**Hand-over: valved effusion cell for molecular beam epitaxy**

The customer grows semiconductor layers in ultra-high vacuum. Their open sources take many minutes to change flux and waste charge between runs. They want a heated source with its own valve for antimony, tellurium and zinc. We expect to sell 40 a year. It is a premium product: purity and uptime count for more than price.

**Fits into**
- A CF63 port with a clear bore of 60 mm. The mouth may stand at most 335 mm inside the sealing face.
- On the air side, before the cables are plugged in, 190 mm behind that face and 90 mm to any side of the axis.
- Heater supplies of 40 V and 15 A each. One cable has a round threaded plug, MIL-DTL-5015 size 18, with four 1.6 mm contacts.
- Controllers set for type C thermocouples, wired with single push-on sockets for 1.6 mm pins.

**Must do**
- Hold at least 50 cm³ of charge and heat it to 700 °C.
- Keep the valve hotter than the charge, up to 900 °C, so that nothing condenses there.
- Set any flux by hand with at most 0.3 N m, and hold it without power. Go from fully open to shut within 20 s.
- When shut, pass under a thousandth of the open flux.
- Be refilled on the bench without disturbing the heater wiring.

**Conditions**
- Chamber at 1e-10 mbar, baked at 250 °C; leak rate below 1e-9 mbar l/s.
- No cooling water. The chamber's cold shroud takes the heat.
- One person lifts it in, so 4.5 kg at most. It lies level while handled and must stand a 30 N sideways knock at the mouth.

**Our shop and suppliers**
We have CNC lathes and mills, grinding, wire erosion, sheet work, TIG and laser welding, a vacuum furnace and a clean assembly room. Outside we can buy castings, forgings, mouldings, technical ceramics, graphite, refractory metals, coatings, springs, bellows and standard vacuum hardware.

The designer's answer:

**What the port and the vapour demand**

The 60 mm bore has to hold the charge, heater, heat shields and valve linkage side by side. Everything in front of the seal must be metal, ceramic or graphite. A full charge of antimony weighs about 4 N (61 cm³ × 6.7 g/cm³). The worse load is the 30 N knock at the mouth of a long, level cell. A hand can also put about 2 N m into the drive, so the stops must take that.

**Where the valve sits and how it is reached**

The valve closes the crucible's mouth. One option is a needle on the axis, with its stem in a tube up through the crucible. A 6 mm tube costs only 4 cm³. But the freezing charge grips it, and it takes the place of the floor's thermocouple.

I choose a flat disk lifted by two rods outside the crucible. The disk is 23 mm across on a 21 mm aperture, which leaves a lapped seat 1 mm wide. Above it a cone opens from 26 to 39 mm.

The rods are 3 mm molybdenum, 33 mm apart, and pass the 29 mm crucible with 0.5 mm to spare. The crucible's heater wire runs on a 40 mm circle outside them, and the enclosure is 52 mm across. The crucible's 24 mm bore, about 140 mm deep, holds 61 cm³.

**Graphite round the charge**

Crucible, nozzle and disk are graphite. Deposited boron nitride is clean too, but a thin deposited shell won't take the M28 × 1 thread that joins crucible to nozzle. At 40 a year graphite is turned and milled without tooling. 

The disk's ears are 5.2 mm wide and 4.5 mm thick. They break at about 390 N, or less with the sharp corner of their step counted: 195 N × 4.5 mm over 17.6 mm³ gives 50 MPa, about what fine graphite stands in bending.

**Two heaters, so the valve stays hottest**

A single heater would leave the open mouth as the coldest place. So there are two filaments of 0.8 mm tantalum wire, threaded up and down through boron nitride rings.

- Crucible: 26 passes, about 3.6 m and 4.6 Ω hot. At 40 V that gives 348 W.
- Nozzle: 46 passes, about 1.8 m and 2.85 Ω hot. At 12 A that gives 410 W at 34 V.

Thick 1.5 mm tantalum leads carry the current in past the base shield. Rings and alumina beads are strung on three tie wires. Each zone has a thermocouple in a well.

**Keeping the heat in and the weight down**

The enclosure is a 0.5 mm tantalum sleeve with a liner and a foil shield inside. A 2 mm sleeve would weigh 1.17 kg against 0.30 kg and use up the mass limit. Liner and foil are fixed only at the front, with 1 mm free behind for growth.

Four 3 mm molybdenum posts carry the hot end across a 53 mm gap. Together they pass only 6.4 W per 100 K (120 W/mK × 28.3 mm² / 53.2 mm). The knock plus about 15 N of own weight gives 113 MPa of bending and 34 MPa of axial stress in a post, or 63 MPa axial at its 2.2 mm groove, and 147 MPa for the first two together, far below molybdenum's yield of roughly 400 MPa.

**A drive that pushes open and springs shut**

A rotary feedthrough would need a dry screw thread in vacuum. A plain air cylinder settles only at its two ends. I use a screw in air, with an edge-welded bellows round the moving shaft.

The M8 × 0.5 steel spindle runs in a bronze nut. Its lead angle is about one degree, so friction holds it against the 17 N of air on the bellows. A key stops the spindle turning, and a 6802 bearing carries the nut.

To open, the shaft's head pushes the stem and yoke directly. To shut, it pulls through a spring. Lift is 5 mm, and 1.5 mm of overtravel raises the seating force from about 15 to 24 N. That also takes up differences in growth between rods and enclosure. A rigid link would put such differences straight into the graphite.

Both stops meet the drive nut, so the 1.3 kN of thrust from a hard hand passes neither key nor bearing. The key takes only the 2 N m of torque.

**Three ports on the back of one flange**

The drive takes the axis. Power and thermocouples take a CF16 port each. Parallel ports would have to stand 37 mm off the axis for a 34 mm flange to clear the 40 mm drive plate. The 19 mm tubes would then reach 46.5 mm, outside the main knife edge at 38.6 mm. So they start 18 mm off the axis and splay by 18°.

Each neck carries an alumina insulator on a thin Kovar ring, whose 5 mm of free wall flexes between steel and ceramic. The leads plug onto the pins, so a feedthrough comes off without them, once the drive body is removed to reach its inboard nut.

**Making forty a year**

Few forming tools pay at this volume; the spinning former for the lip shield is one.

- Steel flanges, hub and drive parts are turned and milled. Tubes end in sockets for welding.
- Tantalum sleeves are laser-cut, rolled and seam welded, so each has one thickness.
- Boron nitride rings are flat plates with drilled holes.
- Rods and posts start as ground stock.

Bought parts are the gaskets, spring, bearing, pin sockets, thermocouples, their extension wire and the standard screws, studs and nuts.

**Building it, and refilling it**

1. Weld the ports to the flange, and the bellows to drive port and spindle; braze and bolt on the feedthroughs.
2. Fit leads, hub and connectors, then the drive, shaft and spring coupling.
3. String the rings and then the base on the tie wires, thread the filaments and slide on the enclosure.
4. Set the hot end's posts in the hub, clamp the leads and pass the rods through.
5. Lower in crucible and nozzle, then fit the lip shield, three rim screws, disk and two disk nuts.

A refill undoes only step 5. Funnels in nozzle and crucible find the rods and thermocouples again.

**Check against the brief**

- CF63 port, 60 mm bore: met; the hub is widest at 57 mm.
- Mouth within 335 mm: met, 297 mm over the screw heads.
- Air side: met, 165 mm back and 79 mm to the side, without cables.
- Plug, pins and type C: thread, pin size and alloys are met; the plug's fit on the four pins is to be tested. The pin sockets carry 13 A, so the controller must limit the 15 A supplies.
- Charge of 50 cm³: met, 61 cm³ filled with the mouth up.
- 700 °C charge and 900 °C valve: to be tested. I estimate 370 W for a nozzle at 1,000 °C.
- Valve hotter than charge: to be tested. The threaded joint conducts well, so at zinc and tellurium temperatures I expect a difference of only 40 to 60 K.
- Torque of 0.3 N m: to be tested. Spring and air make 41 N, or about 0.03 N m in the thread, before bellows stiffness and bearing drag.
- Holding without power: met by the thread. It also means the valve doesn't shut itself if power fails.
- Shut within 20 s: to be tested; it takes 13 turns.
- Shut flux under a thousandth: to be tested.
- Refill with the wiring in place: met.
- 1e-10 mbar, 250 °C bake and leak rate: to be tested. All seals are metal or brazed ceramic.
- No water: none is connected; how warm the flange gets is to be tested.
- 4.5 kg: met, 3.65 kg empty and about 4.1 kg with a full charge.
- 30 N knock: the posts hold. The sleeve's screw holes see about 160 MPa, close to annealed tantalum's yield, and the posts' set screws rely partly on grip. Both are to be tested, and the sleeve needs more than its three screws before release, to bring that stress down.

Two habits fall to the user. A hard hand can break the disk's ears if condensed charge has stuck the valve, so the nozzle is heated before opening. That isn't enough: their 390 N takes only about 0.3 N m in the thread. The thimble must get a slipping clutch set safely below this, which isn't in the model yet. Hot tellurium and antimony slowly attack the molybdenum rods, so these are inspected at each refill. How long they last, and whether the flux stays pure, is still open; a long hot run with each charge must show whether the rods need a coating or another material.

design.py (build123d, millimetres) builds the pieces and their assembly, and ends with product, the parts list, where each made piece names the folder of its shop programs. Its other words: bodies: what moves as one, the first standing still; joins: how the copies of a body hold; joints: a tree, each at 0 in the pose drawn; flexible: thin and springy; stops: copies that meet at the end of a range; couples: gears, screws, belts and cables; followers: pushed along until they touch; springs: their two ends; order: each copy with the way it comes from, and how far; show: about six seconds of the product at work; stands: false if it is held, hung or bolted down; mounted: what a wall, door or bench holds; in_place: wound, tied or threaded where it sits; yearly: how many are made in a year; spec: the ratings, loads, sizes and flows of such a product; turn: leaves its place by turning. Part 1 of 2:

FILE: design.py
"""Valved effusion cell on a CF63 flange: two heater zones, a graphite disk valve and a bellows-sealed screw drive."""
from math import asin, cos, degrees, hypot, radians, sin, tan

from build123d import *


PITCH = {2: 0.4, 2.5: 0.45, 3: 0.5, 4: 0.7}  # metric coarse
EDGE = 0.5  # broken edges
PLAY, SHEET_PLAY = 0.1, 0.2  # a plain part in its hole, and in cut or rolled sheet

# Knife-edge flanges, ASTM E2734
CF63_D, CF63_T, CF63_PCD, CF63_HOLE, CF63_RECESS, CF63_KNIFE = 114, 17.5, 92.2, 8.4, 82.5, 77.2
CF16_D, CF16_T, CF16_PCD, CF16_HOLE, CF16_RECESS, CF16_KNIFE = 34, 7.5, 27, 4.4, 21.4, 18.3
KNIFE_DEPTH, KNIFE_SLOPE, FLOOR = 0.65, 20, 1.2
GASKET_D, GASKET_T, FLANGE_GAP = 21.25, 2, 0.3
LEAK_W, LEAK_DEPTH = 1.5, 0.7  # leak-check grooves, as wide as the smallest cutter

# Side ports and feedthroughs, measured along the port from the main sealing plane
PORT_X, PORT_ANGLE, PORT_D, PORT_FACE = 18, 18, 19, 69.5
PORT_BORE, SOCKET_FLOOR = 16, 10  # all three tubes end in sockets in the flange
STUD_L, STUD_PROUD = 18, 4  # studs and nuts, since no screw passes the cone
NECK_D, CONE_FROM, CONE_TO, CUP_D = 17, 18, 29, 29
NECK_BORE, NECK_L, CUP_BORE, CUP_DEPTH, CUP_THROAT, BRAZE_GAP = 15, 36, 27, 6, 18, 0.05
SEAL_BORE, SEAL_WALL, SEAL_BRIM, SEAL_FREE, SEAL_LAP = 20, 0.4, 0.6, 5, 3  # Kovar; the free wall flexes between steel and alumina
INSULATOR_D, INSULATOR_T, PIN_HOLE = 21, 5, 1.8  # the pins pass it freely
PIN_CAP_D, PIN_CAP_BORE, PIN_CAP_L, PIN_CAP_LAP, PIN_CAP_FOOT, PIN_CAP_BRIM = 3.5, 2.8, 4.5, 2, 5, 0.4  # Kovar, round each pin
NECK_AT = PORT_FACE + FLANGE_GAP
SEAL_AT = NECK_AT + NECK_L - CUP_DEPTH
INSULATOR_AT = SEAL_AT + SEAL_BRIM + SEAL_FREE
SHELL_D, SHELL_BEAD, SHELL_STEP = 31, 32, 15.5
SHELL_THREAD, SHELL_PITCH, SHELL_REACH = 28.575, 1.411, 16  # MIL-DTL-5015 receptacle, size 18: 1 1/8-18 UNEF, 5/8 inch for the plug's nut
SHELL_L = SHELL_STEP + SHELL_REACH
SHELL_BORE, SHELL_LAP = 24.2, 5
SHELL_KEY_W, SHELL_KEY_H, SHELL_KEY_FROM, SHELL_KEY_TO = 2, 1.3, 19, 30
GUARD_D, GUARD_WALL, GUARD_LAP, GUARD_L = 33, 1, 7, 48
WINDOW_W, WINDOW_FROM, WINDOW_R = 23, 14, 4
PIN_D, PIN_PITCH, SENSOR_PIN_L = 1.6, 7.9, 69  # size 16 contacts: for the MIL plug, and for push-on thermocouple sockets inside the guard
PIN_FROM, POWER_PIN_L, SOCKET_D, SOCKET_L = 62, 65, 2.4, 10  # the leads plug on, so a feedthrough comes off alone
CENTRER_D, CENTRER_T, CENTRER_VENT, PORT_BEAD = 15.7, 3, 4, 52  # these keep the leads off the port's wall
CENTRER_AT = PIN_FROM - SOCKET_L / 2 - CENTRER_T

# Hub, posts and leads; heights are from the main sealing plane toward the mouth
HUB_D, HUB_H, BOSS_D, BOSS_H = 57, 13, 14, 1
HUB_SCREW_Y, HUB_COUNTERBORE = 11.5, 6
HUB_HOLE, HUB_SCREW_Z, HUB_TAP = 3.4, 5, 8
VENT_W, VENT_D = 14, 0.8  # the pumping slot under the hub and the vents of blind holes
BUSH_D, BUSH_H = 12, 3.5
BUSH_THREAD, BUSH_PITCH, BUSH_L = 8, 1, 10
POST_D, POST_R, POST_SCREWS = 3, 23, (5.5, 9.5)
POST_GROOVE_D, POST_GROOVE_W = 2.2, 2.1  # the rear set screw stands in it
LEAD_RELIEF_D, LEAD_RELIEF_H = 4.5, 3.7  # under the hub, so that the bare bends stay 1.5 from steel
BEAD_D, BEAD_BORE, SHORT_BEAD, BEAD_Z, BEAD_COLLAR_D, BEAD_COLLAR_T = 2.5, 1.6, 15, 1, 4, 1
BARREL_D, BARREL_L, BARREL_SCREWS = 5.5, 12, (3, 9)
BARREL_TAP, BARREL_FLOOR = 2.7, 3.3  # the screw holes end flat, short of the bore's far wall, which bears the wire
LEAD_D, LEAD_Y, LEAD_BEND = 1.5, PIN_PITCH / 2, 4
INNER_X, OUTER_X = (PORT_X + k * LEAD_Y / cos(radians(PORT_ANGLE)) for k in (-1, 1))
BARREL_Z = {INNER_X: BEAD_Z + SHORT_BEAD, OUTER_X: BEAD_Z + 2 * SHORT_BEAD}

# Enclosure
SLEEVE_D, BASE_Z, LIP_D, LIP_T, RIM_Z = 52, 65, 53, 1, 290
SLEEVE_T, LINER_D, LINER_T = 0.5, 49.4, 0.3
FOIL_D = 50.5
LINER_SLACK = 1  # at the rear: liner and foil run hotter than the outer sleeve and grow 0.6 more
BASE_T, PUMP_HOLE, LEAD_WINDOW, FRONT_T, FRONT_BORE = 6, 16, 6.2, 4, 41.4
SLEEVE_SCREW_Z, SLEEVE_SCREW_L, SLEEVE_HOLE = 4, 4, 2.2  # three screws free the enclosure from the heaters
SLEEVE_BORE, SLEEVE_Z, CAGE_Z = SLEEVE_D - 2 * SLEEVE_T, BASE_Z + LIP_T, BASE_Z + BASE_T
BASE_SEAT, LINER_Z, POST_L = SLEEVE_BORE - SHEET_PLAY, CAGE_Z + LINER_SLACK, CAGE_Z + FLOOR
LINER_L = RIM_Z - FRONT_T - LINER_Z

# Heater cage: rings and beads strung on three tie wires
RING_D, RING_T, LONG_BEAD = 48.5, 1, 41
CRUCIBLE_RING_BORE, RING_ROD_HOLE = 30, 3.6  # the rings steer crucible, rods and thermocouple when the source goes in
GUIDE_T, GUIDE_VENT, GUIDE_VENT_R, SHIELD_T, NOTCH_W, NOTCH_DEPTH, NOTCH_R = 2, 4, 5.5, 0.5, 14, 6.5, 2
WIRE_D, WIRE_HOLE, LOOP, JOG_FROM, JOG_TO = 0.8, 1, 1, 48, 58
CRUCIBLE_WIRE_R, NOZZLE_WIRE_R = 20, hypot(OUTER_X, LEAD_Y)
CRUCIBLE_PLACES, NOZZLE_PLACES, TIE_PLACES = 26, 49, (7, 24, 41)  # the ties take three places on the nozzle filament's circle
TIE_D, TIE_HEAD_D, TIE_HEAD_H, TIE_Z = 1.5, 2.4, 0.6, BASE_Z - 2
TIE_SLACK = 0.5  # set before the ties are welded: hot, the beads outgrow them by 0.4
COLD_LEAD_L, CRUCIBLE_LEAD_END, COLD_SOCKET = 200, 96, 4  # thick leads carry both currents in past the base shield
WIRE_Z = {x: z + BARREL_L / 2 + EDGE for x, z in BARREL_Z.items()}  # where a wire ends in its connector
SHIELD_Z = CAGE_Z + GUIDE_T + SHORT_BEAD
CRUCIBLE_RINGS = [SHIELD_Z + SHIELD_T + SHORT_BEAD + k * (LONG_BEAD + RING_T) for k in range(4)]
NOZZLE_RINGS = [CRUCIBLE_RINGS[-1] + k * (SHORT_BEAD + RING_T) for k in (1, 2, 3)]
TIE_L = NOZZLE_RINGS[-1] + RING_T + TIE_SLACK + TIE_HEAD_H - TIE_Z

# Thermocouples: each stands in a well, the crucible's on the axis
SENSOR_X, SENSOR_Z, CRUCIBLE_SENSOR_L, NOZZLE_SENSOR_L = 16.5, 66, 40, 182
LEG_PITCH, LEG_KNEES, LEG_BEND, FERRULE_L = 1.2, (64, 57), 2, 7
WELL_D, FUNNEL_ANGLE = 3, 60
NOZZLE_WELL, NOZZLE_FUNNEL, CRUCIBLE_WELL, CRUCIBLE_FUNNEL = 8, 4.6, 6, 5.5

# Nozzle, crucible and valve
LIP_SHIELD_D, LIP_SHIELD_T, LIP_SHIELD_R, RIM_T, MOUTH_D, MOUTH_CHAMFER = 54, 0.3, 0.6, 4, 39, 1
RIM_D, LIP_SHIELD_BORE = LIP_SHIELD_D - 2 * LIP_SHIELD_T - SHEET_PLAY, MOUTH_D + 2 * MOUTH_CHAMFER
RIM_SCREW_R, RIM_HEAD_D, RIM_HEAD_H, SLOT_W, SLOT_DEPTH = 23, 4.5, 3, 0.6, 1
RIM_HOLE, RIM_SCREW_L, NOZZLE_LEAD_IN = 2.9, 8, 1
GROOVE_W, GROOVE_Y = 6, 16.2
NOZZLE_D, CONE_L, INLET_D, APERTURE, SEAT_T = 41, 40, 26, 21, 3
CRUCIBLE_D, CRUCIBLE_BORE, CRUCIBLE_L, CRUCIBLE_FLOOR, CRUCIBLE_R = 29, 24, 150, 10, 8  # holds 61 cm3
JOINT_D, JOINT_PITCH, JOINT_L = 28, 1, 9
DISK_D, DISK_T, DISK_TAPER, EAR_W, EAR_FILLET, EAR_HOLE = 23, 5, 10, 5.2, 2, 2.1  # the ears bear 390 N
EAR_STEP, LAND_D = 0.5, 24  # the ears stand clear, so that only the lapped land seats
ROD_D, ROD_Y, ROD_Z = 3, 16.5, 45
ROD_GUIDE, ROD_FUNNEL = 3.3, 4.3  # with room for deposit
ROD_TAIL = 14  # two nuts hold it in the yoke, and set the valve's zero and level by 1.5 each way
ROD_TIP, CAP_NUT_D, CAP_NUT_H = 8.5, 4.5, 6  # graphite nuts cover the threads, and can't seize on them
SEAT_Z = RIM_Z + RIM_T - CONE_L
NOZZLE_BACK = -SEAT_T - JOINT_L

# Spring coupling: the shaft's head pushes the stem to open, and pulls through the spring to shut
YOKE_Z, YOKE_T, YOKE_L, YOKE_W, YOKE_HOLE = 49, 6, 40, 8, 3.4
COUPLING_Z, COUPLING_D, COUPLING_L = 25, 12, 19
STEM_D, COLLAR_T, SHAFT_D = 6, 1, 4
COUPLING_BORE, COUPLING_HOLE, COUPLING_LIP = 9.3, 4.3, 1
PLUG_D, PLUG_PITCH, PLUG_L = 10, 0.75, 5
HEAD_D, HEAD_T, PILOT_D, PILOT_L, SHAFT_TAIL = 9, 2, 5.5, 4, 6
TOMMY_D, TOMMY_Z, TOMMY_DEPTH = 2, 3, 3.5  # cup and stem are tightened by holes in their undersides
SPRING_D, SPRING_WIRE, SPRING_COILS, SPRING_FREE = 8.9, 1.1, 4.5, 13.2  # 15 N as fitted; 24 N and 440 MPa at full overtravel
HEAD_Z, SPRING_Z = COUPLING_Z + COUPLING_L - PLUG_L - HEAD_T, COUPLING_Z + COUPLING_LIP
SPRING_L, STEM_L, ROD_L = HEAD_Z - SPRING_Z, YOKE_Z - COUPLING_Z - COUPLING_L, SEAT_Z + EAR_STEP - ROD_Z

# Drive, measured rearward from the main sealing plane, with the disk just on its seat
DRIVE_TUBE_D, PLATE_AT, PLATE_D, PLATE_T = 16, 70, 40, 4
PLATE_PCD, PLATE_TURN, PLATE_HOLE, SPARE_HOLE_TURN = 34, 75, 2.9, 210
BODY_D, BODY_FLANGE_T, BODY_STEP = 31, 9, 39
THIMBLE_D, THIMBLE_L, THIMBLE_GAP, KNOB_D, KNOB_L = 32, 31, 0.4, 25, 21
THIMBLE_SCREWS, THIMBLE_SCREW_Z, THIMBLE_SINK = 12, 19, 4
LIFT, OVERTRAVEL = 5, 1.5
DRIVE_BORE, REGISTER_H, WELD_LIP = 12, 1.5, 1.5
BODY_BORE, SPIGOT_D, BODY_L, BODY_TAP = 22, 29, 53, 5
BELLOWS_D, BELLOWS_BORE, BELLOWS_L = 18, 11, 22  # the air squeezes it with 17 N
SPINDLE_D, SPINDLE_HEAD_L, NOSE_D, NOSE_L, SPINDLE_VENT_Z = 21.6, 14, 8, 10, -2.5
SCREW_D, SCREW_PITCH, SCREW_L = 8, 0.5, 37  # a lead angle of one degree, so it holds any setting
KEY_Z, KEY_SEAT, KEY_SPOT, KEY_TAP, KEY_SLOT_W = 8, 10, 6, 7, 5.8
KEY_RUN = LIFT + OVERTRAVEL + 2  # the key takes torque only, and never reaches the ends of its slot
SCALE_FLAT, SCALE_L, TICK_DEPTH, INDEX_L = 1, 16, 0.2, 6  # on the underside: the key reads millimetres, the thimble's line turns
BEARING_BORE, BEARING_D, BEARING_W, BEARING_SPLIT, SHOULDER_D = 15, 24, 5, 18, 17.5  # 6802
RETAINER_D, RETAINER_PITCH, RETAINER_T, RETAINER_BORE, RETAINER_NOTCH = 26, 0.75, 4, 21, 2.5
NUT_L, NUT_TAIL_D, SPACER_L, THIMBLE_FLOOR = 18, BEARING_BORE - 0.04, 5, 40
STOP_FLATS, STOP_T = 12, 4  # two nuts, locked against each other at full lift
BODY_AT = PLATE_AT + PLATE_T
BELLOWS_AT = BODY_AT + REGISTER_H + WELD_LIP
SPINDLE_AT = BELLOWS_AT + BELLOWS_L
BEARING_AT = BODY_AT + BODY_L - RETAINER_T - BEARING_W
# Both stops meet the drive nut, so the 1.3 kN that a hand's 2 N m makes passes neither key nor bearing
NUT_COLLAR = BEARING_AT - SPINDLE_AT - SPINDLE_HEAD_L - OVERTRAVEL
STOP_AT = BEARING_AT + NUT_L + LIFT
THIMBLE_AT = BODY_AT + BODY_STEP + THIMBLE_GAP
SKIRT_L = BEARING_AT + BEARING_W + SPACER_L - THIMBLE_AT
SHAFT_L, SHAFT_TIP = HEAD_Z - PILOT_L + SPINDLE_AT - NOSE_L, PILOT_L + HEAD_T - SLOT_DEPTH
SCALE_ZERO = SPINDLE_AT + KEY_Z - BODY_AT
KEY_SLOT_Z, TICKS = SCALE_ZERO + (OVERTRAVEL - LIFT) / 2, [SCALE_ZERO - k for k in range(-1, LIFT + 1)]

UP, DOWN = (Align.CENTER, Align.CENTER, Align.MIN), (Align.CENTER, Align.CENTER, Align.MAX)
CUT, FLIP = Mode.SUBTRACT, Rot(0, 180, 0)


def circle_of(r, n, start=0):
    return [(r * cos(radians(start + 360 * k / n)), r * sin(radians(start + 360 * k / n))) for k in range(n)]


def wire_circle(r, n):
    """Where a filament passes through its rings; the first and last pass run on to its leads."""
    start = degrees(asin(LEAD_Y / r))
    return [circle_of(r, 1, start + k * (360 - 2 * start) / (n - 1))[0] for k in range(n)]


def radial(angle, r, z):
    """A place on a round wall, its z pointing outward."""
    return Rot(0, 0, angle) * Pos(r, 0, z) * Rot(0, 90, 0)


CF63_HOLES, CF16_HOLES = circle_of(CF63_PCD / 2, 8, 22.5), circle_of(CF16_PCD / 2, 6)
POSTS, RIM_SCREWS, PLATE_HOLES = circle_of(POST_R, 4, 45), circle_of(RIM_SCREW_R, 3), circle_of(PLATE_PCD / 2, 4, PLATE_TURN)
HUB_SCREWS, RODS, SPARE_HOLE = circle_of(HUB_SCREW_Y, 2, 90), circle_of(ROD_Y, 2, 90), circle_of(PLATE_PCD / 2, 1, SPARE_HOLE_TURN)
ROWS = (LEAD_Y, -LEAD_Y)
PINS = [(x, y) for x in ROWS for y in ROWS]
NOZZLE_SENSOR, CRUCIBLE_SENSOR = (-SENSOR_X, LEAD_Y), (0, 0)
NOZZLE_WELLS = [NOZZLE_SENSOR, (SENSOR_X, -LEAD_Y)]  # a spare well, as the nozzle goes over the rods either way round
LEADS = [(side * x, y) for side in (1, -1) for x in BARREL_Z for y in ROWS]
CRUCIBLE_PASSES, NOZZLE_CIRCLE = wire_circle(CRUCIBLE_WIRE_R, CRUCIBLE_PLACES), wire_circle(NOZZLE_WIRE_R, NOZZLE_PLACES)
TIES = [NOZZLE_CIRCLE[k] for k in TIE_PLACES]
NOZZLE_PASSES = [place for place in NOZZLE_CIRCLE if place not in TIES]
CRUCIBLE_LEADS, NOZZLE_LEADS = ([passes[0], passes[-1]] for passes in (CRUCIBLE_PASSES, NOZZLE_PASSES))
LEAD_WINDOWS = [((a[0] + b[0]) / 2, a[1]) for a, b in zip(CRUCIBLE_LEADS, NOZZLE_LEADS)]
PORTS = [Rot(0, 0, side) * Pos(PORT_X, 0, 0) * Rot(0, 180 - PORT_ANGLE, 0) for side in (0, 180)]  # power, thermocouples
POST_SCREW_PLACES = [radial(45 + 90 * k, HUB_D / 2, z) for k in range(4) for z in POST_SCREWS]
THIMBLE_SCREW_PLACES = [radial(360 * k / THIMBLE_SCREWS, THIMBLE_D / 2, THIMBLE_SCREW_Z) for k in range(THIMBLE_SCREWS)]
BARREL_SCREW_PLACES = [radial(90, BARREL_D / 2, z) for z in BARREL_SCREWS]
SLEEVE_SCREW_ANGLES = (90, 210, 330)
SLEEVE_SCREW_PLACES = [radial(angle, BASE_SEAT / 2, SLEEVE_SCREW_Z) for angle in SLEEVE_SCREW_ANGLES]
CUP_TOMMY, STEM_TOMMY = (radial(270, d / 2, TOMMY_Z) for d in (COUPLING_D, STEM_D))
KEY_PLACE, SPINDLE_VENT = radial(270, KEY_SEAT, KEY_Z), radial(0, NOSE_D / 2, SPINDLE_VENT_Z)


def section(*corners):
    """The half section of a round piece, from (diameter, z) corners."""
    return Face(Wire.make_polygon([(d / 2, 0, z) for d, z in corners]))


def point(d):
    """The length of a 118 degree drill point."""
    return d / 2 / tan(radians(59))


def drilled(d, depth):
    return Solid.revolve(section((0, 0), (d, 0), (d, -depth), (0, -depth - point(d))), 360, Axis.Z)


def funnel_depth(mouth):
    return mouth / 2 / tan(radians(FUNNEL_ANGLE / 2))


def funnel(mouth):
    """The countersink that leads a rod or thermocouple into a hidden hole."""
    return Solid.revolve(section((0, 0), (mouth, 0), (0, -funnel_depth(mouth))), 360, Axis.Z)


def tapped(d, depth):
    """A blind thread in a core hole that goes two pitches deeper."""
    return drilled(d - PITCH[d], depth + 2 * PITCH[d]) + Solid.make_cylinder(d / 2, depth, Plane.XY.offset(-depth))


def knife_edge(recess, tip):
    """From the floor of the recess over the edge to the sealing face, which is z = 0."""
    valley = KNIFE_DEPTH + (recess - tip) / 2 * tan(radians(KNIFE_SLOPE))
    return [(tip - 0.4, -FLOOR), (tip, -KNIFE_DEPTH), (recess, -valley), (recess, 0)]


def rim(d, z0, z1, edge=EDGE):
    """An outside diameter from z0 to z1 with both edges broken."""
    step = edge if z1 > z0 else -edge
    return [(d - 2 * edge, z0), (d, z0 + step), (d, z1 - step), (d - 2 * edge, z1)]


def relief(pitch):
    return max(2 * pitch, 1.1)


def stud(d, pitch, shoulder, tip):
    """A male thread from its relief at the shoulder to its chamfered tip."""
    way, root = 1 if tip > shoulder else -1, d - 1.3 * pitch
    start = shoulder + way * relief(pitch)
    return [(root, shoulder), (root, start), (d, start), (d, tip - way * 0.65 * pitch), (root, tip)]


def holes(d, places):
    with Locations(*places):
        Cylinder(d / 2, 400, mode=CUT)


def make_tube(d, bore, length):
    with BuildPart() as tube:
        with BuildSketch():
            Circle(d / 2)
            if bore:
                Circle(bore / 2, mode=CUT)
        extrude(amount=length)
    return tube.part


def bent(corners, radius):
    with BuildLine() as path:
        FilletPolyline(*corners, radius=radius) if len(corners) > 2 else Line(*corners)
    return path.wire()


def make_wire(path, d):
    with BuildPart() as wire:
        with BuildSketch(Plane(path @ 0, z_dir=path % 0)):
            Circle(d / 2)
        sweep(path=path)
    return wire.part


# Flange end

def make_main_flange():
    with BuildPart() as flange:
        revolve(section((DRIVE_BORE, -FLOOR), *knife_edge(CF63_RECESS, CF63_KNIFE), *rim(CF63_D, 0, -CF63_T),
                        (DRIVE_TUBE_D + PLAY, -CF63_T), (DRIVE_TUBE_D + PLAY, -SOCKET_FLOOR),
                        (DRIVE_BORE, -SOCKET_FLOOR)), Axis.Z)
        holes(CF63_HOLE, CF63_HOLES)
        with PolarLocations((CF63_D + CF63_RECESS) / 4, 2):
            Box((CF63_D - CF63_RECESS) / 2 + 1, LEAK_W, LEAK_DEPTH, align=DOWN, mode=CUT)
        with Locations(*[(x, y, -FLOOR) for x, y in HUB_SCREWS]):
            add(tapped(3, HUB_TAP), mode=CUT)
        with Locations(*[port * Pos(0, 0, SOCKET_FLOOR) for port in PORTS]):
            Cylinder((PORT_D + PLAY) / 2, CF63_T, align=UP, mode=CUT)
            Cylinder(PORT_BORE / 2, CF63_T, align=DOWN, mode=CUT)
    return flange.part


def make_side_port():
    end = SOCKET_FLOOR - PORT_FACE
    with BuildPart() as port:
        revolve(section((PORT_BORE, -FLOOR), *knife_edge(CF16_RECESS, CF16_KNIFE), *rim(CF16_D, 0, -CF16_T),
                        (PORT_D, -CF16_T), (PORT_D, end), (PORT_BORE, end)), Axis.Z)
        holes(4, CF16_HOLES)
    return port.part


def make_neck():
    seat = CUP_DEPTH - NECK_L
    with BuildPart() as neck:
        revolve(section((NECK_BORE, -FLOOR), *knife_edge(CF16_RECESS, CF16_KNIFE), *rim(CF16_D, 0, -CF16_T),
                        (NECK_D, -CF16_T), (NECK_D, -CONE_FROM), (CUP_D, -CONE_TO), (CUP_D, -NECK_L), (CUP_BORE, -NECK_L),
                        (CUP_BORE, seat), (CUP_THROAT, seat), (CUP_THROAT, 1 - CONE_TO), (NECK_BORE, -CONE_FROM - 1)), Axis.Z)
        with Locations(*CF16_HOLES):
            Hole(CF16_HOLE / 2, CF16_T)
    return neck.part


def make_gasket():
    """As bitten by both knife edges."""
    knife = [(d, z - FLANGE_GAP / 2) for d, z in knife_edge(CF16_RECESS, CF16_KNIFE)[:3]]
    with BuildPart() as gasket:
        revolve(section((PORT_BORE, -GASKET_T / 2), *rim(GASKET_D, -GASKET_T / 2, GASKET_T / 2, 0.3), (PORT_BORE, GASKET_T / 2)), Axis.Z)
        for side in (1, -1):
            revolve(section(*[(d, side * z) for d, z in knife]), Axis.Z, mode=CUT)
    return gasket.part


def make_seal_ring():
    brim, wall, top = CUP_BORE - 2 * BRAZE_GAP, SEAL_BORE + 2 * SEAL_WALL, SEAL_BRIM + SEAL_FREE + SEAL_LAP
    with BuildPart() as ring:
        revolve(section((SEAL_BORE, 0), (brim, 0), (brim, SEAL_BRIM), (wall, SEAL_BRIM), (wall, top), (SEAL_BORE, top)), Axis.Z)
    return ring.part


def make_insulator():
    with BuildPart() as insulator:
        Cylinder(SEAL_BORE / 2 - BRAZE_GAP, SEAL_LAP, align=UP)
        with Locations((0, 0, SEAL_LAP)):
            Cylinder(INSULATOR_D / 2, INSULATOR_T - SEAL_LAP, align=UP)
        holes(PIN_HOLE, PINS)
    return insulator.part


def make_pin_cap():
    """Its foot is brazed to the insulator, and its top to the pin."""
    hole, free = PIN_D + 2 * BRAZE_GAP, PIN_CAP_L - PIN_CAP_LAP
    with BuildPart() as cap:
        revolve(section((PIN_CAP_BORE, 0), (PIN_CAP_FOOT, 0), (PIN_CAP_FOOT, PIN_CAP_BRIM), (PIN_CAP_D, PIN_CAP_BRIM), (PIN_CAP_D, PIN_CAP_L),
                        (hole, PIN_CAP_L), (hole, free), (PIN_CAP_BORE, free)), Axis.Z)
    return cap.part


def make_shell():
    socket = CUP_D + 2 * BRAZE_GAP
    with BuildPart() as shell:
        revolve(section((socket, 0), *rim(SHELL_BEAD, 0, 2.5), (SHELL_D, SHELL_STEP - EDGE), (SHELL_D - 2 * EDGE, SHELL_STEP),
                        *stud(SHELL_THREAD, SHELL_PITCH, SHELL_STEP, SHELL_L),
                        (SHELL_BORE, SHELL_L), (SHELL_BORE, SHELL_LAP), (socket, SHELL_LAP)), Axis.Z)
        with BuildSketch(Plane.XY.offset(SHELL_KEY_FROM)):  # polarising key
            with Locations((0, SHELL_BORE / 2 - SHELL_KEY_H / 2)):
                Rectangle(SHELL_KEY_W, SHELL_KEY_H + EDGE)
            Circle(SHELL_BORE / 2 - SHELL_KEY_H, mode=CUT)
        extrude(amount=SHELL_KEY_TO - SHELL_KEY_FROM)
    return shell.part


def make_guard():
    socket, bore = CUP_D + 2 * BRAZE_GAP, GUARD_D - 2 * GUARD_WALL
    with BuildPart() as guard:
        revolve(section((socket, 0), (GUARD_D - 2 * EDGE, 0), (GUARD_D, EDGE), (GUARD_D, GUARD_L), (bore, GUARD_L),
                        (bore, GUARD_LAP + 2), (CUP_BORE, GUARD_LAP + 2), (CUP_BORE, GUARD_LAP), (socket, GUARD_LAP)), Axis.Z)
        with BuildSketch(Plane.XZ):
            with Locations((0, GUARD_L)):
                RectangleRounded(WINDOW_W, 2 * (GUARD_L - WINDOW_FROM), WINDOW_R)
        extrude(amount=GUARD_D, both=True, mode=CUT)
    return guard.part


def lead_path(x):
    """From the barrel connector to the bend under the hub, and down the port to the pin."""
    slant = PIN_FROM - (x - PORT_X) * sin(radians(PORT_ANGLE))
    return bent([(0, 0, BARREL_Z[x] + BARREL_L / 2 - EDGE), (0, 0, 0),
                 (slant * sin(radians(PORT_ANGLE)), 0, -slant * cos(radians(PORT_ANGLE)))], LEAD_BEND)


def make_lead(x):
    return make_wire(lead_path(x), LEAD_D)


def make_socket():
    """Crimped on the lead; its two fingers are set a little closer than the pin."""
    with BuildPart() as socket:
        add(make_tube(SOCKET_D, LEAD_D, SOCKET_L))
        with Locations((0, 0, SOCKET_L)):
            Box(SOCKET_D, SLOT_W, SOCKET_L / 2, align=DOWN, mode=CUT)
    return socket.part


def make_centrer():
    with BuildPart() as centrer:
        add(make_tube(CENTRER_D, CENTRER_VENT, CENTRER_T))
        holes(LEAD_D + SHEET_PLAY, PINS)
    return centrer.part


def make_hub():
    with BuildPart() as hub:
        revolve(section((BUSH_THREAD, 0), *rim(HUB_D, 0, HUB_H), (BOSS_D, HUB_H), (BOSS_D, HUB_H + BOSS_H),
                        (BUSH_THREAD, HUB_H + BOSS_H)), Axis.Z)
        Box(HUB_D, VENT_W, FLOOR, align=UP, mode=CUT)
        holes(POST_D + PLAY, POSTS)
        holes(BEAD_D + PLAY, LEADS)
        with Locations(*LEADS):
            Cylinder(LEAD_RELIEF_D / 2, LEAD_RELIEF_H, align=UP, mode=CUT)
        with Locations(*[(x, y, HUB_H) for x, y in HUB_SCREWS]):
            CounterBoreHole(HUB_HOLE / 2, HUB_COUNTERBORE / 2, HUB_H - HUB_SCREW_Z)
        with Locations(*POST_SCREW_PLACES):
            Cylinder(2 / 2, HUB_D / 2 - POST_R, align=DOWN, mode=CUT)
    return hub.part


def make_guide_bush():
    bore = SHAFT_D + PLAY
    with BuildPart() as bush:
        revolve(section((bore, BUSH_H), (BUSH_D - 2 * EDGE, BUSH_H), (BUSH_D, BUSH_H - EDGE), (BUSH_D, 0),
                        *stud(BUSH_THREAD, BUSH_PITCH, 0, -BUSH_L), (bore, -BUSH_L)), Axis.Z)
    return bush.part


def make_lead_bush():
    seat = HUB_H - FLOOR - BEAD_Z
    with BuildPart() as bush:
        add(make_tube(BEAD_D, BEAD_BORE, SHORT_BEAD))
        with Locations((0, 0, seat)):
            add(make_tube(BEAD_COLLAR_D, BEAD_BORE, BEAD_COLLAR_T))
    return bush.part


def make_barrel():
    """Takes a lead from below, and a cold lead or a thermocouple's ferrule from above."""
    bore = LEAD_D + PLAY
    with BuildPart() as barrel:
        revolve(section((bore, 0), *rim(BARREL_D, 0, BARREL_L, 0.3), (bore, BARREL_L)), Axis.Z)
        with Locations(*BARREL_SCREW_PLACES):
            Cylinder(2 / 2, BARREL_TAP, align=DOWN, mode=CUT)
            Cylinder((2 - PITCH[2]) / 2, BARREL_FLOOR, align=DOWN, mode=CUT)
    return barrel.part


def make_post():
    with BuildPart() as post:
        Cylinder(POST_D / 2, POST_L, align=UP)
        with Locations((0, 0, POST_SCREWS[0] - POST_GROOVE_W / 2)):
            add(make_tube(POST_D + 1, POST_GROOVE_D, POST_GROOVE_W), mode=CUT)
    return post.part


# Enclosure and heater cage

TIE_HOLE, SHEATH_HOLE = TIE_D + SHEET_PLAY, BEAD_D + SHEET_PLAY
CAGE_HOLES = {TIE_HOLE: TIES, ROD_D + 1: [*RODS, NOZZLE_SENSOR]}
SHIELD_HOLES = CAGE_HOLES | {SHEATH_HOLE: [CRUCIBLE_SENSOR]}
BASE_HOLES = CAGE_HOLES | {POST_D + PLAY: POSTS, LEAD_WINDOW: LEAD_WINDOWS,
                           VENT_D: circle_of(BASE_SEAT / 2 - SLEEVE_SCREW_L - 2 * PITCH[2], 3, SLEEVE_SCREW_ANGLES[0])}


def make_base():
    with BuildPart() as base:
        revolve(section((PUMP_HOLE, 0), (LIP_D, 0), (LIP_D, LIP_T), (BASE_SEAT, LIP_T), (BASE_SEAT, BASE_T), (PUMP_HOLE, BASE_T)), Axis.Z)
        for d, places in BASE_HOLES.items():
            holes(d, places)
        with Locations(*SLEEVE_SCREW_PLACES):
            add(tapped(2, SLEEVE_SCREW_L), mode=CUT)
    return base.part


def make_shield():
    with BuildPart() as shield:
        with BuildSketch():
            Circle(RING_D / 2)
            with Locations((RING_D / 2, 0)):  # clears the four heater leads
                RectangleRounded(2 * NOTCH_DEPTH, NOTCH_W, NOTCH_R, mode=CUT)
        extrude(amount=SHIELD_T)
        for d, places in SHIELD_HOLES.items():
            holes(d, places)
    return shield.part


# bore, thickness and {drill: places} of the three boron nitride plates
LEAD_GUIDE = 0, GUIDE_T, {TIE_HOLE: TIES + CRUCIBLE_LEADS + NOZZLE_LEADS, SHEATH_HOLE: [NOZZLE_SENSOR, CRUCIBLE_SENSOR],
                          RING_ROD_HOLE: RODS, GUIDE_VENT: circle_of(GUIDE_VENT_R, 4)}
CRUCIBLE_RING = CRUCIBLE_RING_BORE, RING_T, {WIRE_HOLE: CRUCIBLE_PASSES, TIE_HOLE: TIES + NOZZLE_LEADS, WELL_D: [NOZZLE_SENSOR], RING_ROD_HOLE: RODS}
NOZZLE_RING = FRONT_BORE, RING_T, {WIRE_HOLE: NOZZLE_PASSES, TIE_HOLE: TIES}


def make_ring(bore, thickness, drills):
    with BuildPart() as ring:
        add(make_tube(RING_D, bore, thickness))
        for d, places in drills.items():
            holes(d, places)
    return ring.part


def filament_path(passes, rings, lead_end):
    """From the socket of one cold lead up and down through the rings, and back to its neighbour."""
    low, high, tail = rings[0] - LOOP, rings[-1] + RING_T + LOOP, lead_end - COLD_SOCKET
    with BuildLine() as path:
        Line((*passes[0], tail), (*passes[0], high))
        for k, (a, b) in enumerate(zip(passes, passes[1:])):
            z, other, way = (low, high, -1) if k % 2 else (high, low, 1)
            TangentArc((*a, z), (*b, z), tangent=(0, 0, way))
            Line((*b, z), (*b, tail if b == passes[-1] else other))
    return path.wire()


CRUCIBLE_FILAMENT = CRUCIBLE_PASSES, CRUCIBLE_RINGS, CRUCIBLE_LEAD_END
NOZZLE_FILAMENT = NOZZLE_PASSES, NOZZLE_RINGS, WIRE_Z[OUTER_X] + COLD_LEAD_L
CRUCIBLE_LEAD = [(INNER_X, 0, WIRE_Z[INNER_X]), (INNER_X, 0, JOG_FROM), *[(CRUCIBLE_LEADS[0][0], 0, z) for z in (JOG_TO, CRUCIBLE_LEAD_END)]]


def make_filament(passes, rings, lead_end):
    return make_wire(filament_path(passes, rings, lead_end), WIRE_D)


def make_cold_lead(corners=((0, 0, 0), (0, 0, COLD_LEAD_L))):
    with BuildPart() as lead:
        add(make_wire(bent(corners, LEAD_BEND), LEAD_D))
        with Locations(corners[-1]):
            add(drilled(WIRE_D + PLAY / 2, COLD_SOCKET), mode=CUT)
    return lead.part


def make_tie():
    with BuildPart() as tie:
        Cylinder(TIE_D / 2, TIE_L, align=UP)
        with Locations((0, 0, TIE_L)):
            Cylinder(TIE_HEAD_D / 2, TIE_HEAD_H, align=DOWN)
    return tie.part


def make_thermocouple(place, length, row):
    """Twin-bore sheath, welded bead, and two bare legs that end in ferrules for their connectors."""
    (x0, y0), (upper, lower) = place, LEG_KNEES
    with BuildPart() as sensor:
        with Locations((x0, y0, SENSOR_Z)):
            Cylinder(BEAD_D / 2, length, align=UP)
        with Locations((x0, y0, SENSOR_Z + length)):
            Sphere(WIRE_D)
        for x, y in ((INNER_X, y0 - LEG_PITCH / 2), (OUTER_X, y0 + LEG_PITCH / 2)):
            leg = [(x0, y, SENSOR_Z), (x0, y, upper), (-x, row, lower), (-x, row, WIRE_Z[x] + FERRULE_L)]
            add(make_wire(bent(leg, LEG_BEND), WIRE_D))
            with Locations((-x, row, WIRE_Z[x])):
                Cylinder(LEAD_D / 2, FERRULE_L, align=UP)
    return sensor.part


def make_inner_sleeve():
    return make_tube(LINER_D, LINER_D - 2 * LINER_T, LINER_L)


def make_foil():
    return make_tube(FOIL_D, FOIL_D - 2 * LINER_T, LINER_L)


def make_outer_sleeve():
    with BuildPart() as sleeve:
        add(make_tube(SLEEVE_D, SLEEVE_BORE, RIM_Z - SLEEVE_Z))
        with Locations(*[Pos(0, 0, -LIP_T) * place for place in SLEEVE_SCREW_PLACES]):
            Cylinder(SLEEVE_HOLE / 2, 4 * SLEEVE_T, mode=CUT)
    return sleeve.part


def make_front_ring():
    with BuildPart() as ring:
        add(make_tube(SLEEVE_BORE - SHEET_PLAY, FRONT_BORE, FRONT_T))
        holes(2.5, RIM_SCREWS)
    return ring.part


# Nozzle, crucible and valve

def make_nozzle():
    """The seat is z = 0."""
    under_rim, run_out = CONE_L - RIM_T, -SEAT_T - relief(JOINT_PITCH)
    with BuildPart() as nozzle:
        revolve(section((APERTURE, 0), (INLET_D, 0), (MOUTH_D, CONE_L - MOUTH_CHAMFER), (MOUTH_D + 2 * MOUTH_CHAMFER, CONE_L),
                        *rim(RIM_D, CONE_L, under_rim), (NOZZLE_D, under_rim), (NOZZLE_D, NOZZLE_BACK + NOZZLE_LEAD_IN),
                        (NOZZLE_D - 2 * NOZZLE_LEAD_IN, NOZZLE_BACK), (JOINT_D, NOZZLE_BACK),
                        (JOINT_D, run_out), (JOINT_D + 0.2, run_out), (JOINT_D + 0.2, -SEAT_T), (APERTURE, -SEAT_T)), Axis.Z)
        with BuildSketch():  # room for the disk's ears and nuts
            SlotCenterToCenter(2 * GROOVE_Y, GROOVE_W, rotation=90)
        extrude(amount=CONE_L, mode=CUT)
        holes(ROD_GUIDE, RODS)
        holes(RIM_HOLE, RIM_SCREWS)
        with Locations(*[Pos(x, y, NOZZLE_BACK) * FLIP for x, y in RODS]):
            add(funnel(ROD_FUNNEL), mode=CUT)
        with Locations(*[Pos(x, y, NOZZLE_BACK) * FLIP for x, y in NOZZLE_WELLS]):
            add(drilled(WELL_D, NOZZLE_WELL) + funnel(NOZZLE_FUNNEL), mode=CUT)
    return nozzle.part


def make_lip_shield():
    """A bright cap that keeps the rim's heat in; the face that lies on the rim is z = 0."""
    inside = LIP_SHIELD_D - 2 * LIP_SHIELD_T
    with BuildPart() as shield:
        revolve(section((LIP_SHIELD_BORE, 0), (inside, 0), (inside, RIM_T), (LIP_SHIELD_D, RIM_T), (LIP_SHIELD_D, -LIP_SHIELD_T),
                        (LIP_SHIELD_BORE, -LIP_SHIELD_T)), Axis.Z)
        for level, radius in ((1, LIP_SHIELD_R), (0, LIP_SHIELD_R + LIP_SHIELD_T)):
            fillet(shield.edges().filter_by(GeomType.CIRCLE).group_by(Axis.Z)[level].sort_by(SortBy.RADIUS)[-1], radius)
        holes(RIM_HOLE, RIM_SCREWS)
    return shield.part


def make_crucible():
    """The lip is z = 0."""
    floor = CRUCIBLE_FLOOR - CRUCIBLE_L
    with BuildPart() as crucible:
        revolve(section((0, -CRUCIBLE_L), (CRUCIBLE_D, -CRUCIBLE_L), (CRUCIBLE_D, -JOINT_L - 1), *stud(JOINT_D, JOINT_PITCH, -JOINT_L - 1, 0),
                        (CRUCIBLE_BORE, 0), (CRUCIBLE_BORE, floor + point(CRUCIBLE_BORE)), (0, floor)), Axis.Z)
        fillet(crucible.edges().filter_by(GeomType.CIRCLE).sort_by(Axis.Z)[0], CRUCIBLE_R)
        with Locations(Pos(0, 0, -CRUCIBLE_L) * FLIP):
            add(drilled(WELL_D, CRUCIBLE_WELL) + funnel(CRUCIBLE_FUNNEL), mode=CUT)
    return crucible.part


def make_disk():
    with BuildPart() as disk:
        Cone(DISK_D / 2, DISK_D / 2 - DISK_T * tan(radians(DISK_TAPER)), DISK_T, align=UP)
        with BuildSketch():
            SlotCenterToCenter(2 * GROOVE_Y, EAR_W, rotation=90)
        extrude(amount=DISK_T)
        fillet(disk.edges().filter_by(GeomType.HYPERBOLA), EAR_FILLET)
        holes(EAR_HOLE, RODS)
        add(make_tube(NOZZLE_D, LAND_D, EAR_STEP), mode=CUT)
    return disk.part


def make_rod():
    """The rear end is z = 0."""
    with BuildPart() as rod:
        revolve(section((0, 0), (ROD_D - 2 * PITCH[3], 0), (ROD_D, PITCH[3]), (ROD_D, ROD_L),
                        *stud(2, PITCH[2], ROD_L, ROD_L + ROD_TIP), (0, ROD_L + ROD_TIP)), Axis.Z)
    return rod.part


def driver_slot(z):
    with Locations((0, 0, z)):
        Box(HEAD_D, SLOT_W, SLOT_DEPTH, align=DOWN, mode=CUT)


def make_cap_nut():
    with BuildPart() as nut:
        revolve(section((2, 0), *rim(CAP_NUT_D, 0, CAP_NUT_H, 0.2), (2, CAP_NUT_H)), Axis.Z)
        driver_slot(CAP_NUT_H)
    return nut.part


def make_rim_screw():
    with BuildPart() as screw:
        revolve(section((0, RIM_HEAD_H), (RIM_HEAD_D - 2 * EDGE, RIM_HEAD_H), (RIM_HEAD_D, RIM_HEAD_H - EDGE), (RIM_HEAD_D, 0),
                        *stud(2.5, PITCH[2.5], 0, -RIM_SCREW_L), (0, -RIM_SCREW_L)), Axis.Z)
        driver_slot(RIM_HEAD_H)
    return screw.part


# Spring coupling

def make_yoke():
    with BuildPart() as yoke:
        with BuildSketch():
            SlotOverall(YOKE_L, YOKE_W, rotation=90)
        extrude(amount=YOKE_T)
        holes(YOKE_HOLE, RODS)
        holes(4, [(0, 0)])
    return yoke.part


def make_spring_cup():
    thread_end = COUPLING_L - PLUG_L - 2 * PLUG_PITCH
    with BuildPart() as cup:
        revolve(section((COUPLING_HOLE, 0), (COUPLING_D - 2 * EDGE, 0), (COUPLING_D, EDGE), (COUPLING_D, COUPLING_L), (PLUG_D, COUPLING_L),
                        (PLUG_D, thread_end), (COUPLING_BORE, thread_end), (COUPLING_BORE, COUPLING_LIP), (COUPLING_HOLE, COUPLING_LIP)), Axis.Z)
        with Locations(CUP_TOMMY):
            add(drilled(TOMMY_D, TOMMY_DEPTH), mode=CUT)
    return cup.part


def make_stem():
    """The collar's face on the cup is z = 0."""
    tip = STEM_L + YOKE_T + 1
    with BuildPart() as stem:
        revolve(section((0, -PLUG_L), *reversed(stud(PLUG_D, PLUG_PITCH, 0, -PLUG_L)), (COUPLING_D, 0), (COUPLING_D, COLLAR_T),
                        (STEM_D, COLLAR_T), (STEM_D, STEM_L), *stud(4, PITCH[4], STEM_L, tip), (0, tip)), Axis.Z)
        with Locations(STEM_TOMMY):
            add(drilled(TOMMY_D, TOMMY_DEPTH), mode=CUT)
    return stem.part


def make_shaft():
    """The shoulder on the spindle is z = 0."""
    tip = SHAFT_L + SHAFT_TIP
    with BuildPart() as shaft:
        revolve(section((0, -SHAFT_TAIL), *reversed(stud(3, PITCH[3], 0, -SHAFT_TAIL)), (SHAFT_D, 0), (SHAFT_D, SHAFT_L),
                        *stud(3, PITCH[3], SHAFT_L, tip), (0, tip)), Axis.Z)
    return shaft.part


def make_shaft_head():
    """The spring's seat is z = 0."""
    with BuildPart() as head:
        revolve(section((3, -PILOT_L), (PILOT_D - 2 * EDGE, -PILOT_L), (PILOT_D, EDGE - PILOT_L), (PILOT_D, 0),
                        *rim(HEAD_D, 0, HEAD_T, 0.2), (3, HEAD_T)), Axis.Z)
        driver_slot(HEAD_T)
    return head.part


# Drive

def make_drive_port():
    """The plate's front face is z = 0."""
    end, register, lip = SOCKET_FLOOR - PLATE_AT, PLATE_T + REGISTER_H, BELLOWS_AT - PLATE_AT
    with BuildPart() as port:
        revolve(section((DRIVE_BORE, end), (DRIVE_TUBE_D, end), (DRIVE_TUBE_D, 0), *rim(PLATE_D, 0, PLATE_T), (BODY_BORE - PLAY, PLATE_T),
                        (BODY_BORE - PLAY, register), (BELLOWS_D, register), (BELLOWS_D, lip), (DRIVE_BORE, lip)), Axis.Z)
        holes(PLATE_HOLE, PLATE_HOLES + SPARE_HOLE)
    return port.part


def tick(length):
    """An engraved vee along x."""
    corners = [(-length / 2, y, z) for y, z in circle_of(TICK_DEPTH, 4)]
    return Solid.extrude(Face(Wire.make_polygon(corners)), (length, 0, 0))


def make_drive_body():
    seat, thread = BEARING_AT - BODY_AT, BODY_L - RETAINER_T - relief(RETAINER_PITCH)
    with BuildPart() as body:
        revolve(section((BODY_BORE, 0), *rim(PLATE_D, 0, BODY_FLANGE_T), (BODY_D, BODY_FLANGE_T), (BODY_D, BODY_STEP), (SPIGOT_D, BODY_STEP),
                        (SPIGOT_D, BODY_L), (RETAINER_D, BODY_L), (RETAINER_D, thread), (BEARING_D, thread), (BEARING_D, seat),
                        (BODY_BORE, seat)), Axis.Z)
        with Locations(*[Pos(x, y) * FLIP for x, y in PLATE_HOLES]):
            add(tapped(2.5, BODY_TAP), mode=CUT)
        with BuildSketch(Plane.XZ):  # the key's slot, on the underside
            with Locations((0, KEY_SLOT_Z)):
                SlotCenterToCenter(KEY_RUN, KEY_SLOT_W, rotation=90)
        extrude(amount=BODY_D, mode=CUT)
        with Locations((0, -BODY_D / 2, BODY_STEP)):
            Box(BODY_D, 2 * SCALE_FLAT, SCALE_L, align=DOWN, mode=CUT)
        with Locations(*[(0, SCALE_FLAT - BODY_D / 2, z) for z in TICKS]):
            add(tick(BODY_D), mode=CUT)
    return body.part


def make_spindle():
    """The face that the bellows is welded to is z = 0."""
    tip = SPINDLE_HEAD_L + SCREW_L
    with BuildPart() as spindle:
        revolve(section((0, -NOSE_L), (NOSE_D, -NOSE_L), (NOSE_D, 0), (BELLOWS_D, 0), (BELLOWS_D, WELD_LIP),
                        *rim(SPINDLE_D, WELD_LIP, SPINDLE_HEAD_L), *stud(SCREW_D, SCREW_PITCH, SPINDLE_HEAD_L, tip), (0, tip)), Axis.Z)
        with Locations(Pos(0, 0, -NOSE_L) * FLIP):
            add(tapped(3, SHAFT_TAIL + 1), mode=CUT)
        with Locations(SPINDLE_VENT):
            Cylinder(VENT_D / 2, NOSE_D / 2, align=DOWN, mode=CUT)
        with Locations(KEY_PLACE):
            Cylinder(KEY_SPOT / 2, 2, align=UP, mode=CUT)
            add(tapped(3, KEY_TAP), mode=CUT)
    return spindle.part


def make_drive_nut():
    """The shoulder for the bearing is z = 0."""
    with BuildPart() as nut:
        revolve(section((SCREW_D, -NUT_COLLAR), (SHOULDER_D, -NUT_COLLAR), (SHOULDER_D, 0), (BEARING_BORE, 0), (BEARING_BORE, BEARING_W),
                        (NUT_TAIL_D, BEARING_W + EDGE), (NUT_TAIL_D, NUT_L - EDGE), (NUT_TAIL_D - 2 * EDGE, NUT_L),
                        (SCREW_D, NUT_L)), Axis.Z)
    return nut.part


def make_stop_nut():
    with BuildPart() as nut:
        with BuildSketch():
            RegularPolygon(STOP_FLATS / 2, 6, major_radius=False)
            Circle(SCREW_D / 2, mode=CUT)
        extrude(amount=STOP_T)
    return nut.part


def make_retainer():
    with BuildPart() as retainer:
        revolve(section((RETAINER_BORE, 0), *rim(RETAINER_D, 0, RETAINER_T), (RETAINER_BORE, RETAINER_T)), Axis.Z)
        with Locations((0, 0, RETAINER_T)):
            Box(RETAINER_D, RETAINER_NOTCH, SLOT_DEPTH, align=DOWN, mode=CUT)
    return retainer.part


def make_spacer():
    return make_tube(SHOULDER_D, BEARING_BORE + PLAY, SPACER_L)


def make_thimble():
    skirt, end = SPIGOT_D + THIMBLE_GAP, THIMBLE_L + KNOB_L
    with BuildPart() as thimble:
        revolve(section((skirt, 0), *rim(THIMBLE_D, 0, THIMBLE_L), (KNOB_D, THIMBLE_L), (KNOB_D, end - EDGE), (KNOB_D - 2 * EDGE, end),
                        (0, end), (0, THIMBLE_FLOOR), (BEARING_BORE, THIMBLE_FLOOR), (BEARING_BORE, SKIRT_L), (skirt, SKIRT_L)), Axis.Z)
        with Locations(*THIMBLE_SCREW_PLACES):
            CounterSinkHole(3 / 2, THIMBLE_SINK / 2, (THIMBLE_D - BEARING_BORE) / 2 + 1, 90)
        with Locations(radial(270, THIMBLE_D / 2, 0)):
            add(tick(2 * INDEX_L), mode=CUT)
    return thimble.part


# Standard parts

def hexagon(flats, z, depth):
    return Solid.extrude(Face(Wire.make_polygon([(x, y, z) for x, y in circle_of(flats / 2 / cos(radians(30)), 6)])), (0, 0, -depth))


def make_cap_screw(d, length, vent=0):
    head, flats = {2.5: (4.5, 2), 3: (5.5, 2.5)}[d]
    with BuildPart() as screw:
        revolve(section((vent, d), (0.9 * head, d), (head, 0.9 * d), (head, 0), (d, 0), (d, 0.12 * d - length), (0.76 * d, -length),
                        (vent, -length)), Axis.Z)
        add(hexagon(flats, d, 0.55 * d), mode=CUT)
    return screw.part


def make_pan_screw(length):
    """M2, with a cross recess."""
    with BuildPart() as screw:
        revolve(section((0, 1.6), (2.4, 1.6), (4, 0.7), (4, 0), (2, 0), (2, 0.24 - length), (1.52, -length), (0, -length)), Axis.Z)
        with Locations((0, 0, 1.6)), PolarLocations(0, 2, angular_range=180):
            Box(2, 0.5, 1, align=DOWN, mode=CUT)
    return screw.part


def make_set_screw(d, length):
    with BuildPart() as screw:
        revolve(section((0, 0), (d, 0), (d, 0.12 * d - length), (0.76 * d, -length), (0, -length)), Axis.Z)
        add(hexagon({2: 0.9, 3: 1.5}[d], 0, 0.39 * length), mode=CUT)
    return screw.part

def make_nut(d):
    flats, height = {3: (5.5, 2.4), 4: (7, 3.2)}[d]
    with BuildPart() as nut:
        revolve(section((d, 0), *rim(1.16 * flats, 0, height, 0.08 * flats), (d, height)), Axis.Z)
        add(hexagon(flats, height, height), mode=Mode.INTERSECT)
    return nut.part


CELL = Location(Plane((0, 0, CF63_D / 2), x_dir=(0, -1, 0), z_dir=(-1, 0, 0)))
DRIVE, HUB = CELL * FLIP, CELL * Pos(0, 0, -FLOOR)
POWER, SENSE = (CELL * port for port in PORTS)
BARRELS = [CELL * Pos(x, y, BARREL_Z[abs(x)]) * Rot(0, 0, 0 if y > 0 else 180) for x, y in LEADS]
SHORT_LEVELS = [CAGE_Z + GUIDE_T, SHIELD_Z + SHIELD_T] + [z - SHORT_BEAD for z in NOZZLE_RINGS]
POST_SCREW_DEPTHS = [(POST_D - POST_GROOVE_D) / 2, 0] * 4


def on(frame, z, places=((0, 0),)):
    return [frame * Pos(x, y, z) for x, y in places]


def at(frame, z):
    return frame * Pos(0, 0, z)


if __name__ == "__main__":
    side_port, neck, gasket, seal_ring, insulator = make_side_port(), make_neck(), make_gasket(), make_seal_ring(), make_insulator()
    power_pin, sensor_pin, pin_cap = make_tube(PIN_D, 0, POWER_PIN_L), make_tube(PIN_D, 0, SENSOR_PIN_L), make_pin_cap()
    inner_lead, outer_lead, socket = make_lead(INNER_X), make_lead(OUTER_X), make_socket()
    centrer, port_bead = make_centrer(), make_tube(BEAD_D, BEAD_BORE, PORT_BEAD)
    short_bead, long_bead = make_tube(BEAD_D, BEAD_BORE, SHORT_BEAD), make_tube(BEAD_D, BEAD_BORE, LONG_BEAD)
    lead_bush, post, tie, stop_nut = make_lead_bush(), make_post(), make_tie(), make_stop_nut()
    barrel, cold_lead, crucible_lead = make_barrel(), make_cold_lead(), make_cold_lead(CRUCIBLE_LEAD)
    crucible_ring, nozzle_ring = make_ring(*CRUCIBLE_RING), make_ring(*NOZZLE_RING)
    rod, cap_nut, rim_screw, yoke_nut = make_rod(), make_cap_nut(), make_rim_screw(), make_nut(3)
    port_stud, port_nut = Cylinder(4 / 2, STUD_L, align=DOWN), make_nut(4)
    hub_screw, body_screw, sleeve_screw = make_cap_screw(3, 12, vent=VENT_D), make_cap_screw(2.5, 8), make_pan_screw(SLEEVE_SCREW_L)
    post_screw, barrel_screw, thimble_screw = make_set_screw(2, 4), make_set_screw(2, 3), make_set_screw(3, 8)
    across = CELL * Rot(0, 0, 180)
    assembly = Compound(children=[
        CELL * make_main_flange(),  # Main flange-1
        *[at(port, PORT_FACE) * side_port for port in (POWER, SENSE)],  # Side port
        *[at(port, PORT_FACE + FLANGE_GAP / 2) * gasket for port in (POWER, SENSE)],  # Gasket
        *[at(port, NECK_AT) * FLIP * neck for port in (POWER, SENSE)],  # Neck
        *[at(port, SEAL_AT) * seal_ring for port in (POWER, SENSE)],  # Seal ring
        *[at(port, INSULATOR_AT) * insulator for port in (POWER, SENSE)],  # Insulator
        *[place * pin_cap for port in (POWER, SENSE) for place in on(port, INSULATOR_AT + INSULATOR_T, PINS)],  # Pin cap
        *[place * port_stud for port in (POWER, SENSE) for place in on(port, NECK_AT + CF16_T + STUD_PROUD, CF16_HOLES)],  # Port stud
        *[place * Rot(0, 0, 30) * port_nut for port in (POWER, SENSE) for place in on(port, NECK_AT + CF16_T, CF16_HOLES)],  # Port nut
        at(POWER, NECK_AT + NECK_L - SHELL_LAP) * make_shell(),  # Connector shell-1
        at(SENSE, NECK_AT + NECK_L - GUARD_LAP) * make_guard(),  # Pin guard-1
        *[place * power_pin for place in on(POWER, PIN_FROM, PINS)],  # Power pin
        *[place * sensor_pin for place in on(SENSE, PIN_FROM, PINS[:2])],  # Positive sensor pin
        *[place * sensor_pin for place in on(SENSE, PIN_FROM, PINS[2:])],  # Negative sensor pin
        *[place * socket for port in (POWER, SENSE) for place in on(port, PIN_FROM - SOCKET_L / 2, PINS)],  # Pin socket
        *[at(port, CENTRER_AT) * centrer for port in (POWER, SENSE)],  # Lead centrer
        *[place * port_bead for port in (POWER, SENSE) for place in on(port, CENTRER_AT - PORT_BEAD, PINS)],  # Port bead
        *[CELL * Pos(INNER_X, y) * inner_lead for y in ROWS],  # Inner power lead
        *[CELL * Pos(OUTER_X, y) * outer_lead for y in ROWS],  # Outer power lead
        *[across * Pos(INNER_X, y) * inner_lead for y in ROWS],  # Inner sensor lead
        *[across * Pos(OUTER_X, y) * outer_lead for y in ROWS],  # Outer sensor lead
        HUB * make_hub(),  # Hub-1
        *[place * hub_screw for place in on(HUB, HUB_SCREW_Z, HUB_SCREWS)],  # Hub screw
        at(HUB, HUB_H + BOSS_H) * make_guide_bush(),  # Guide bush-1
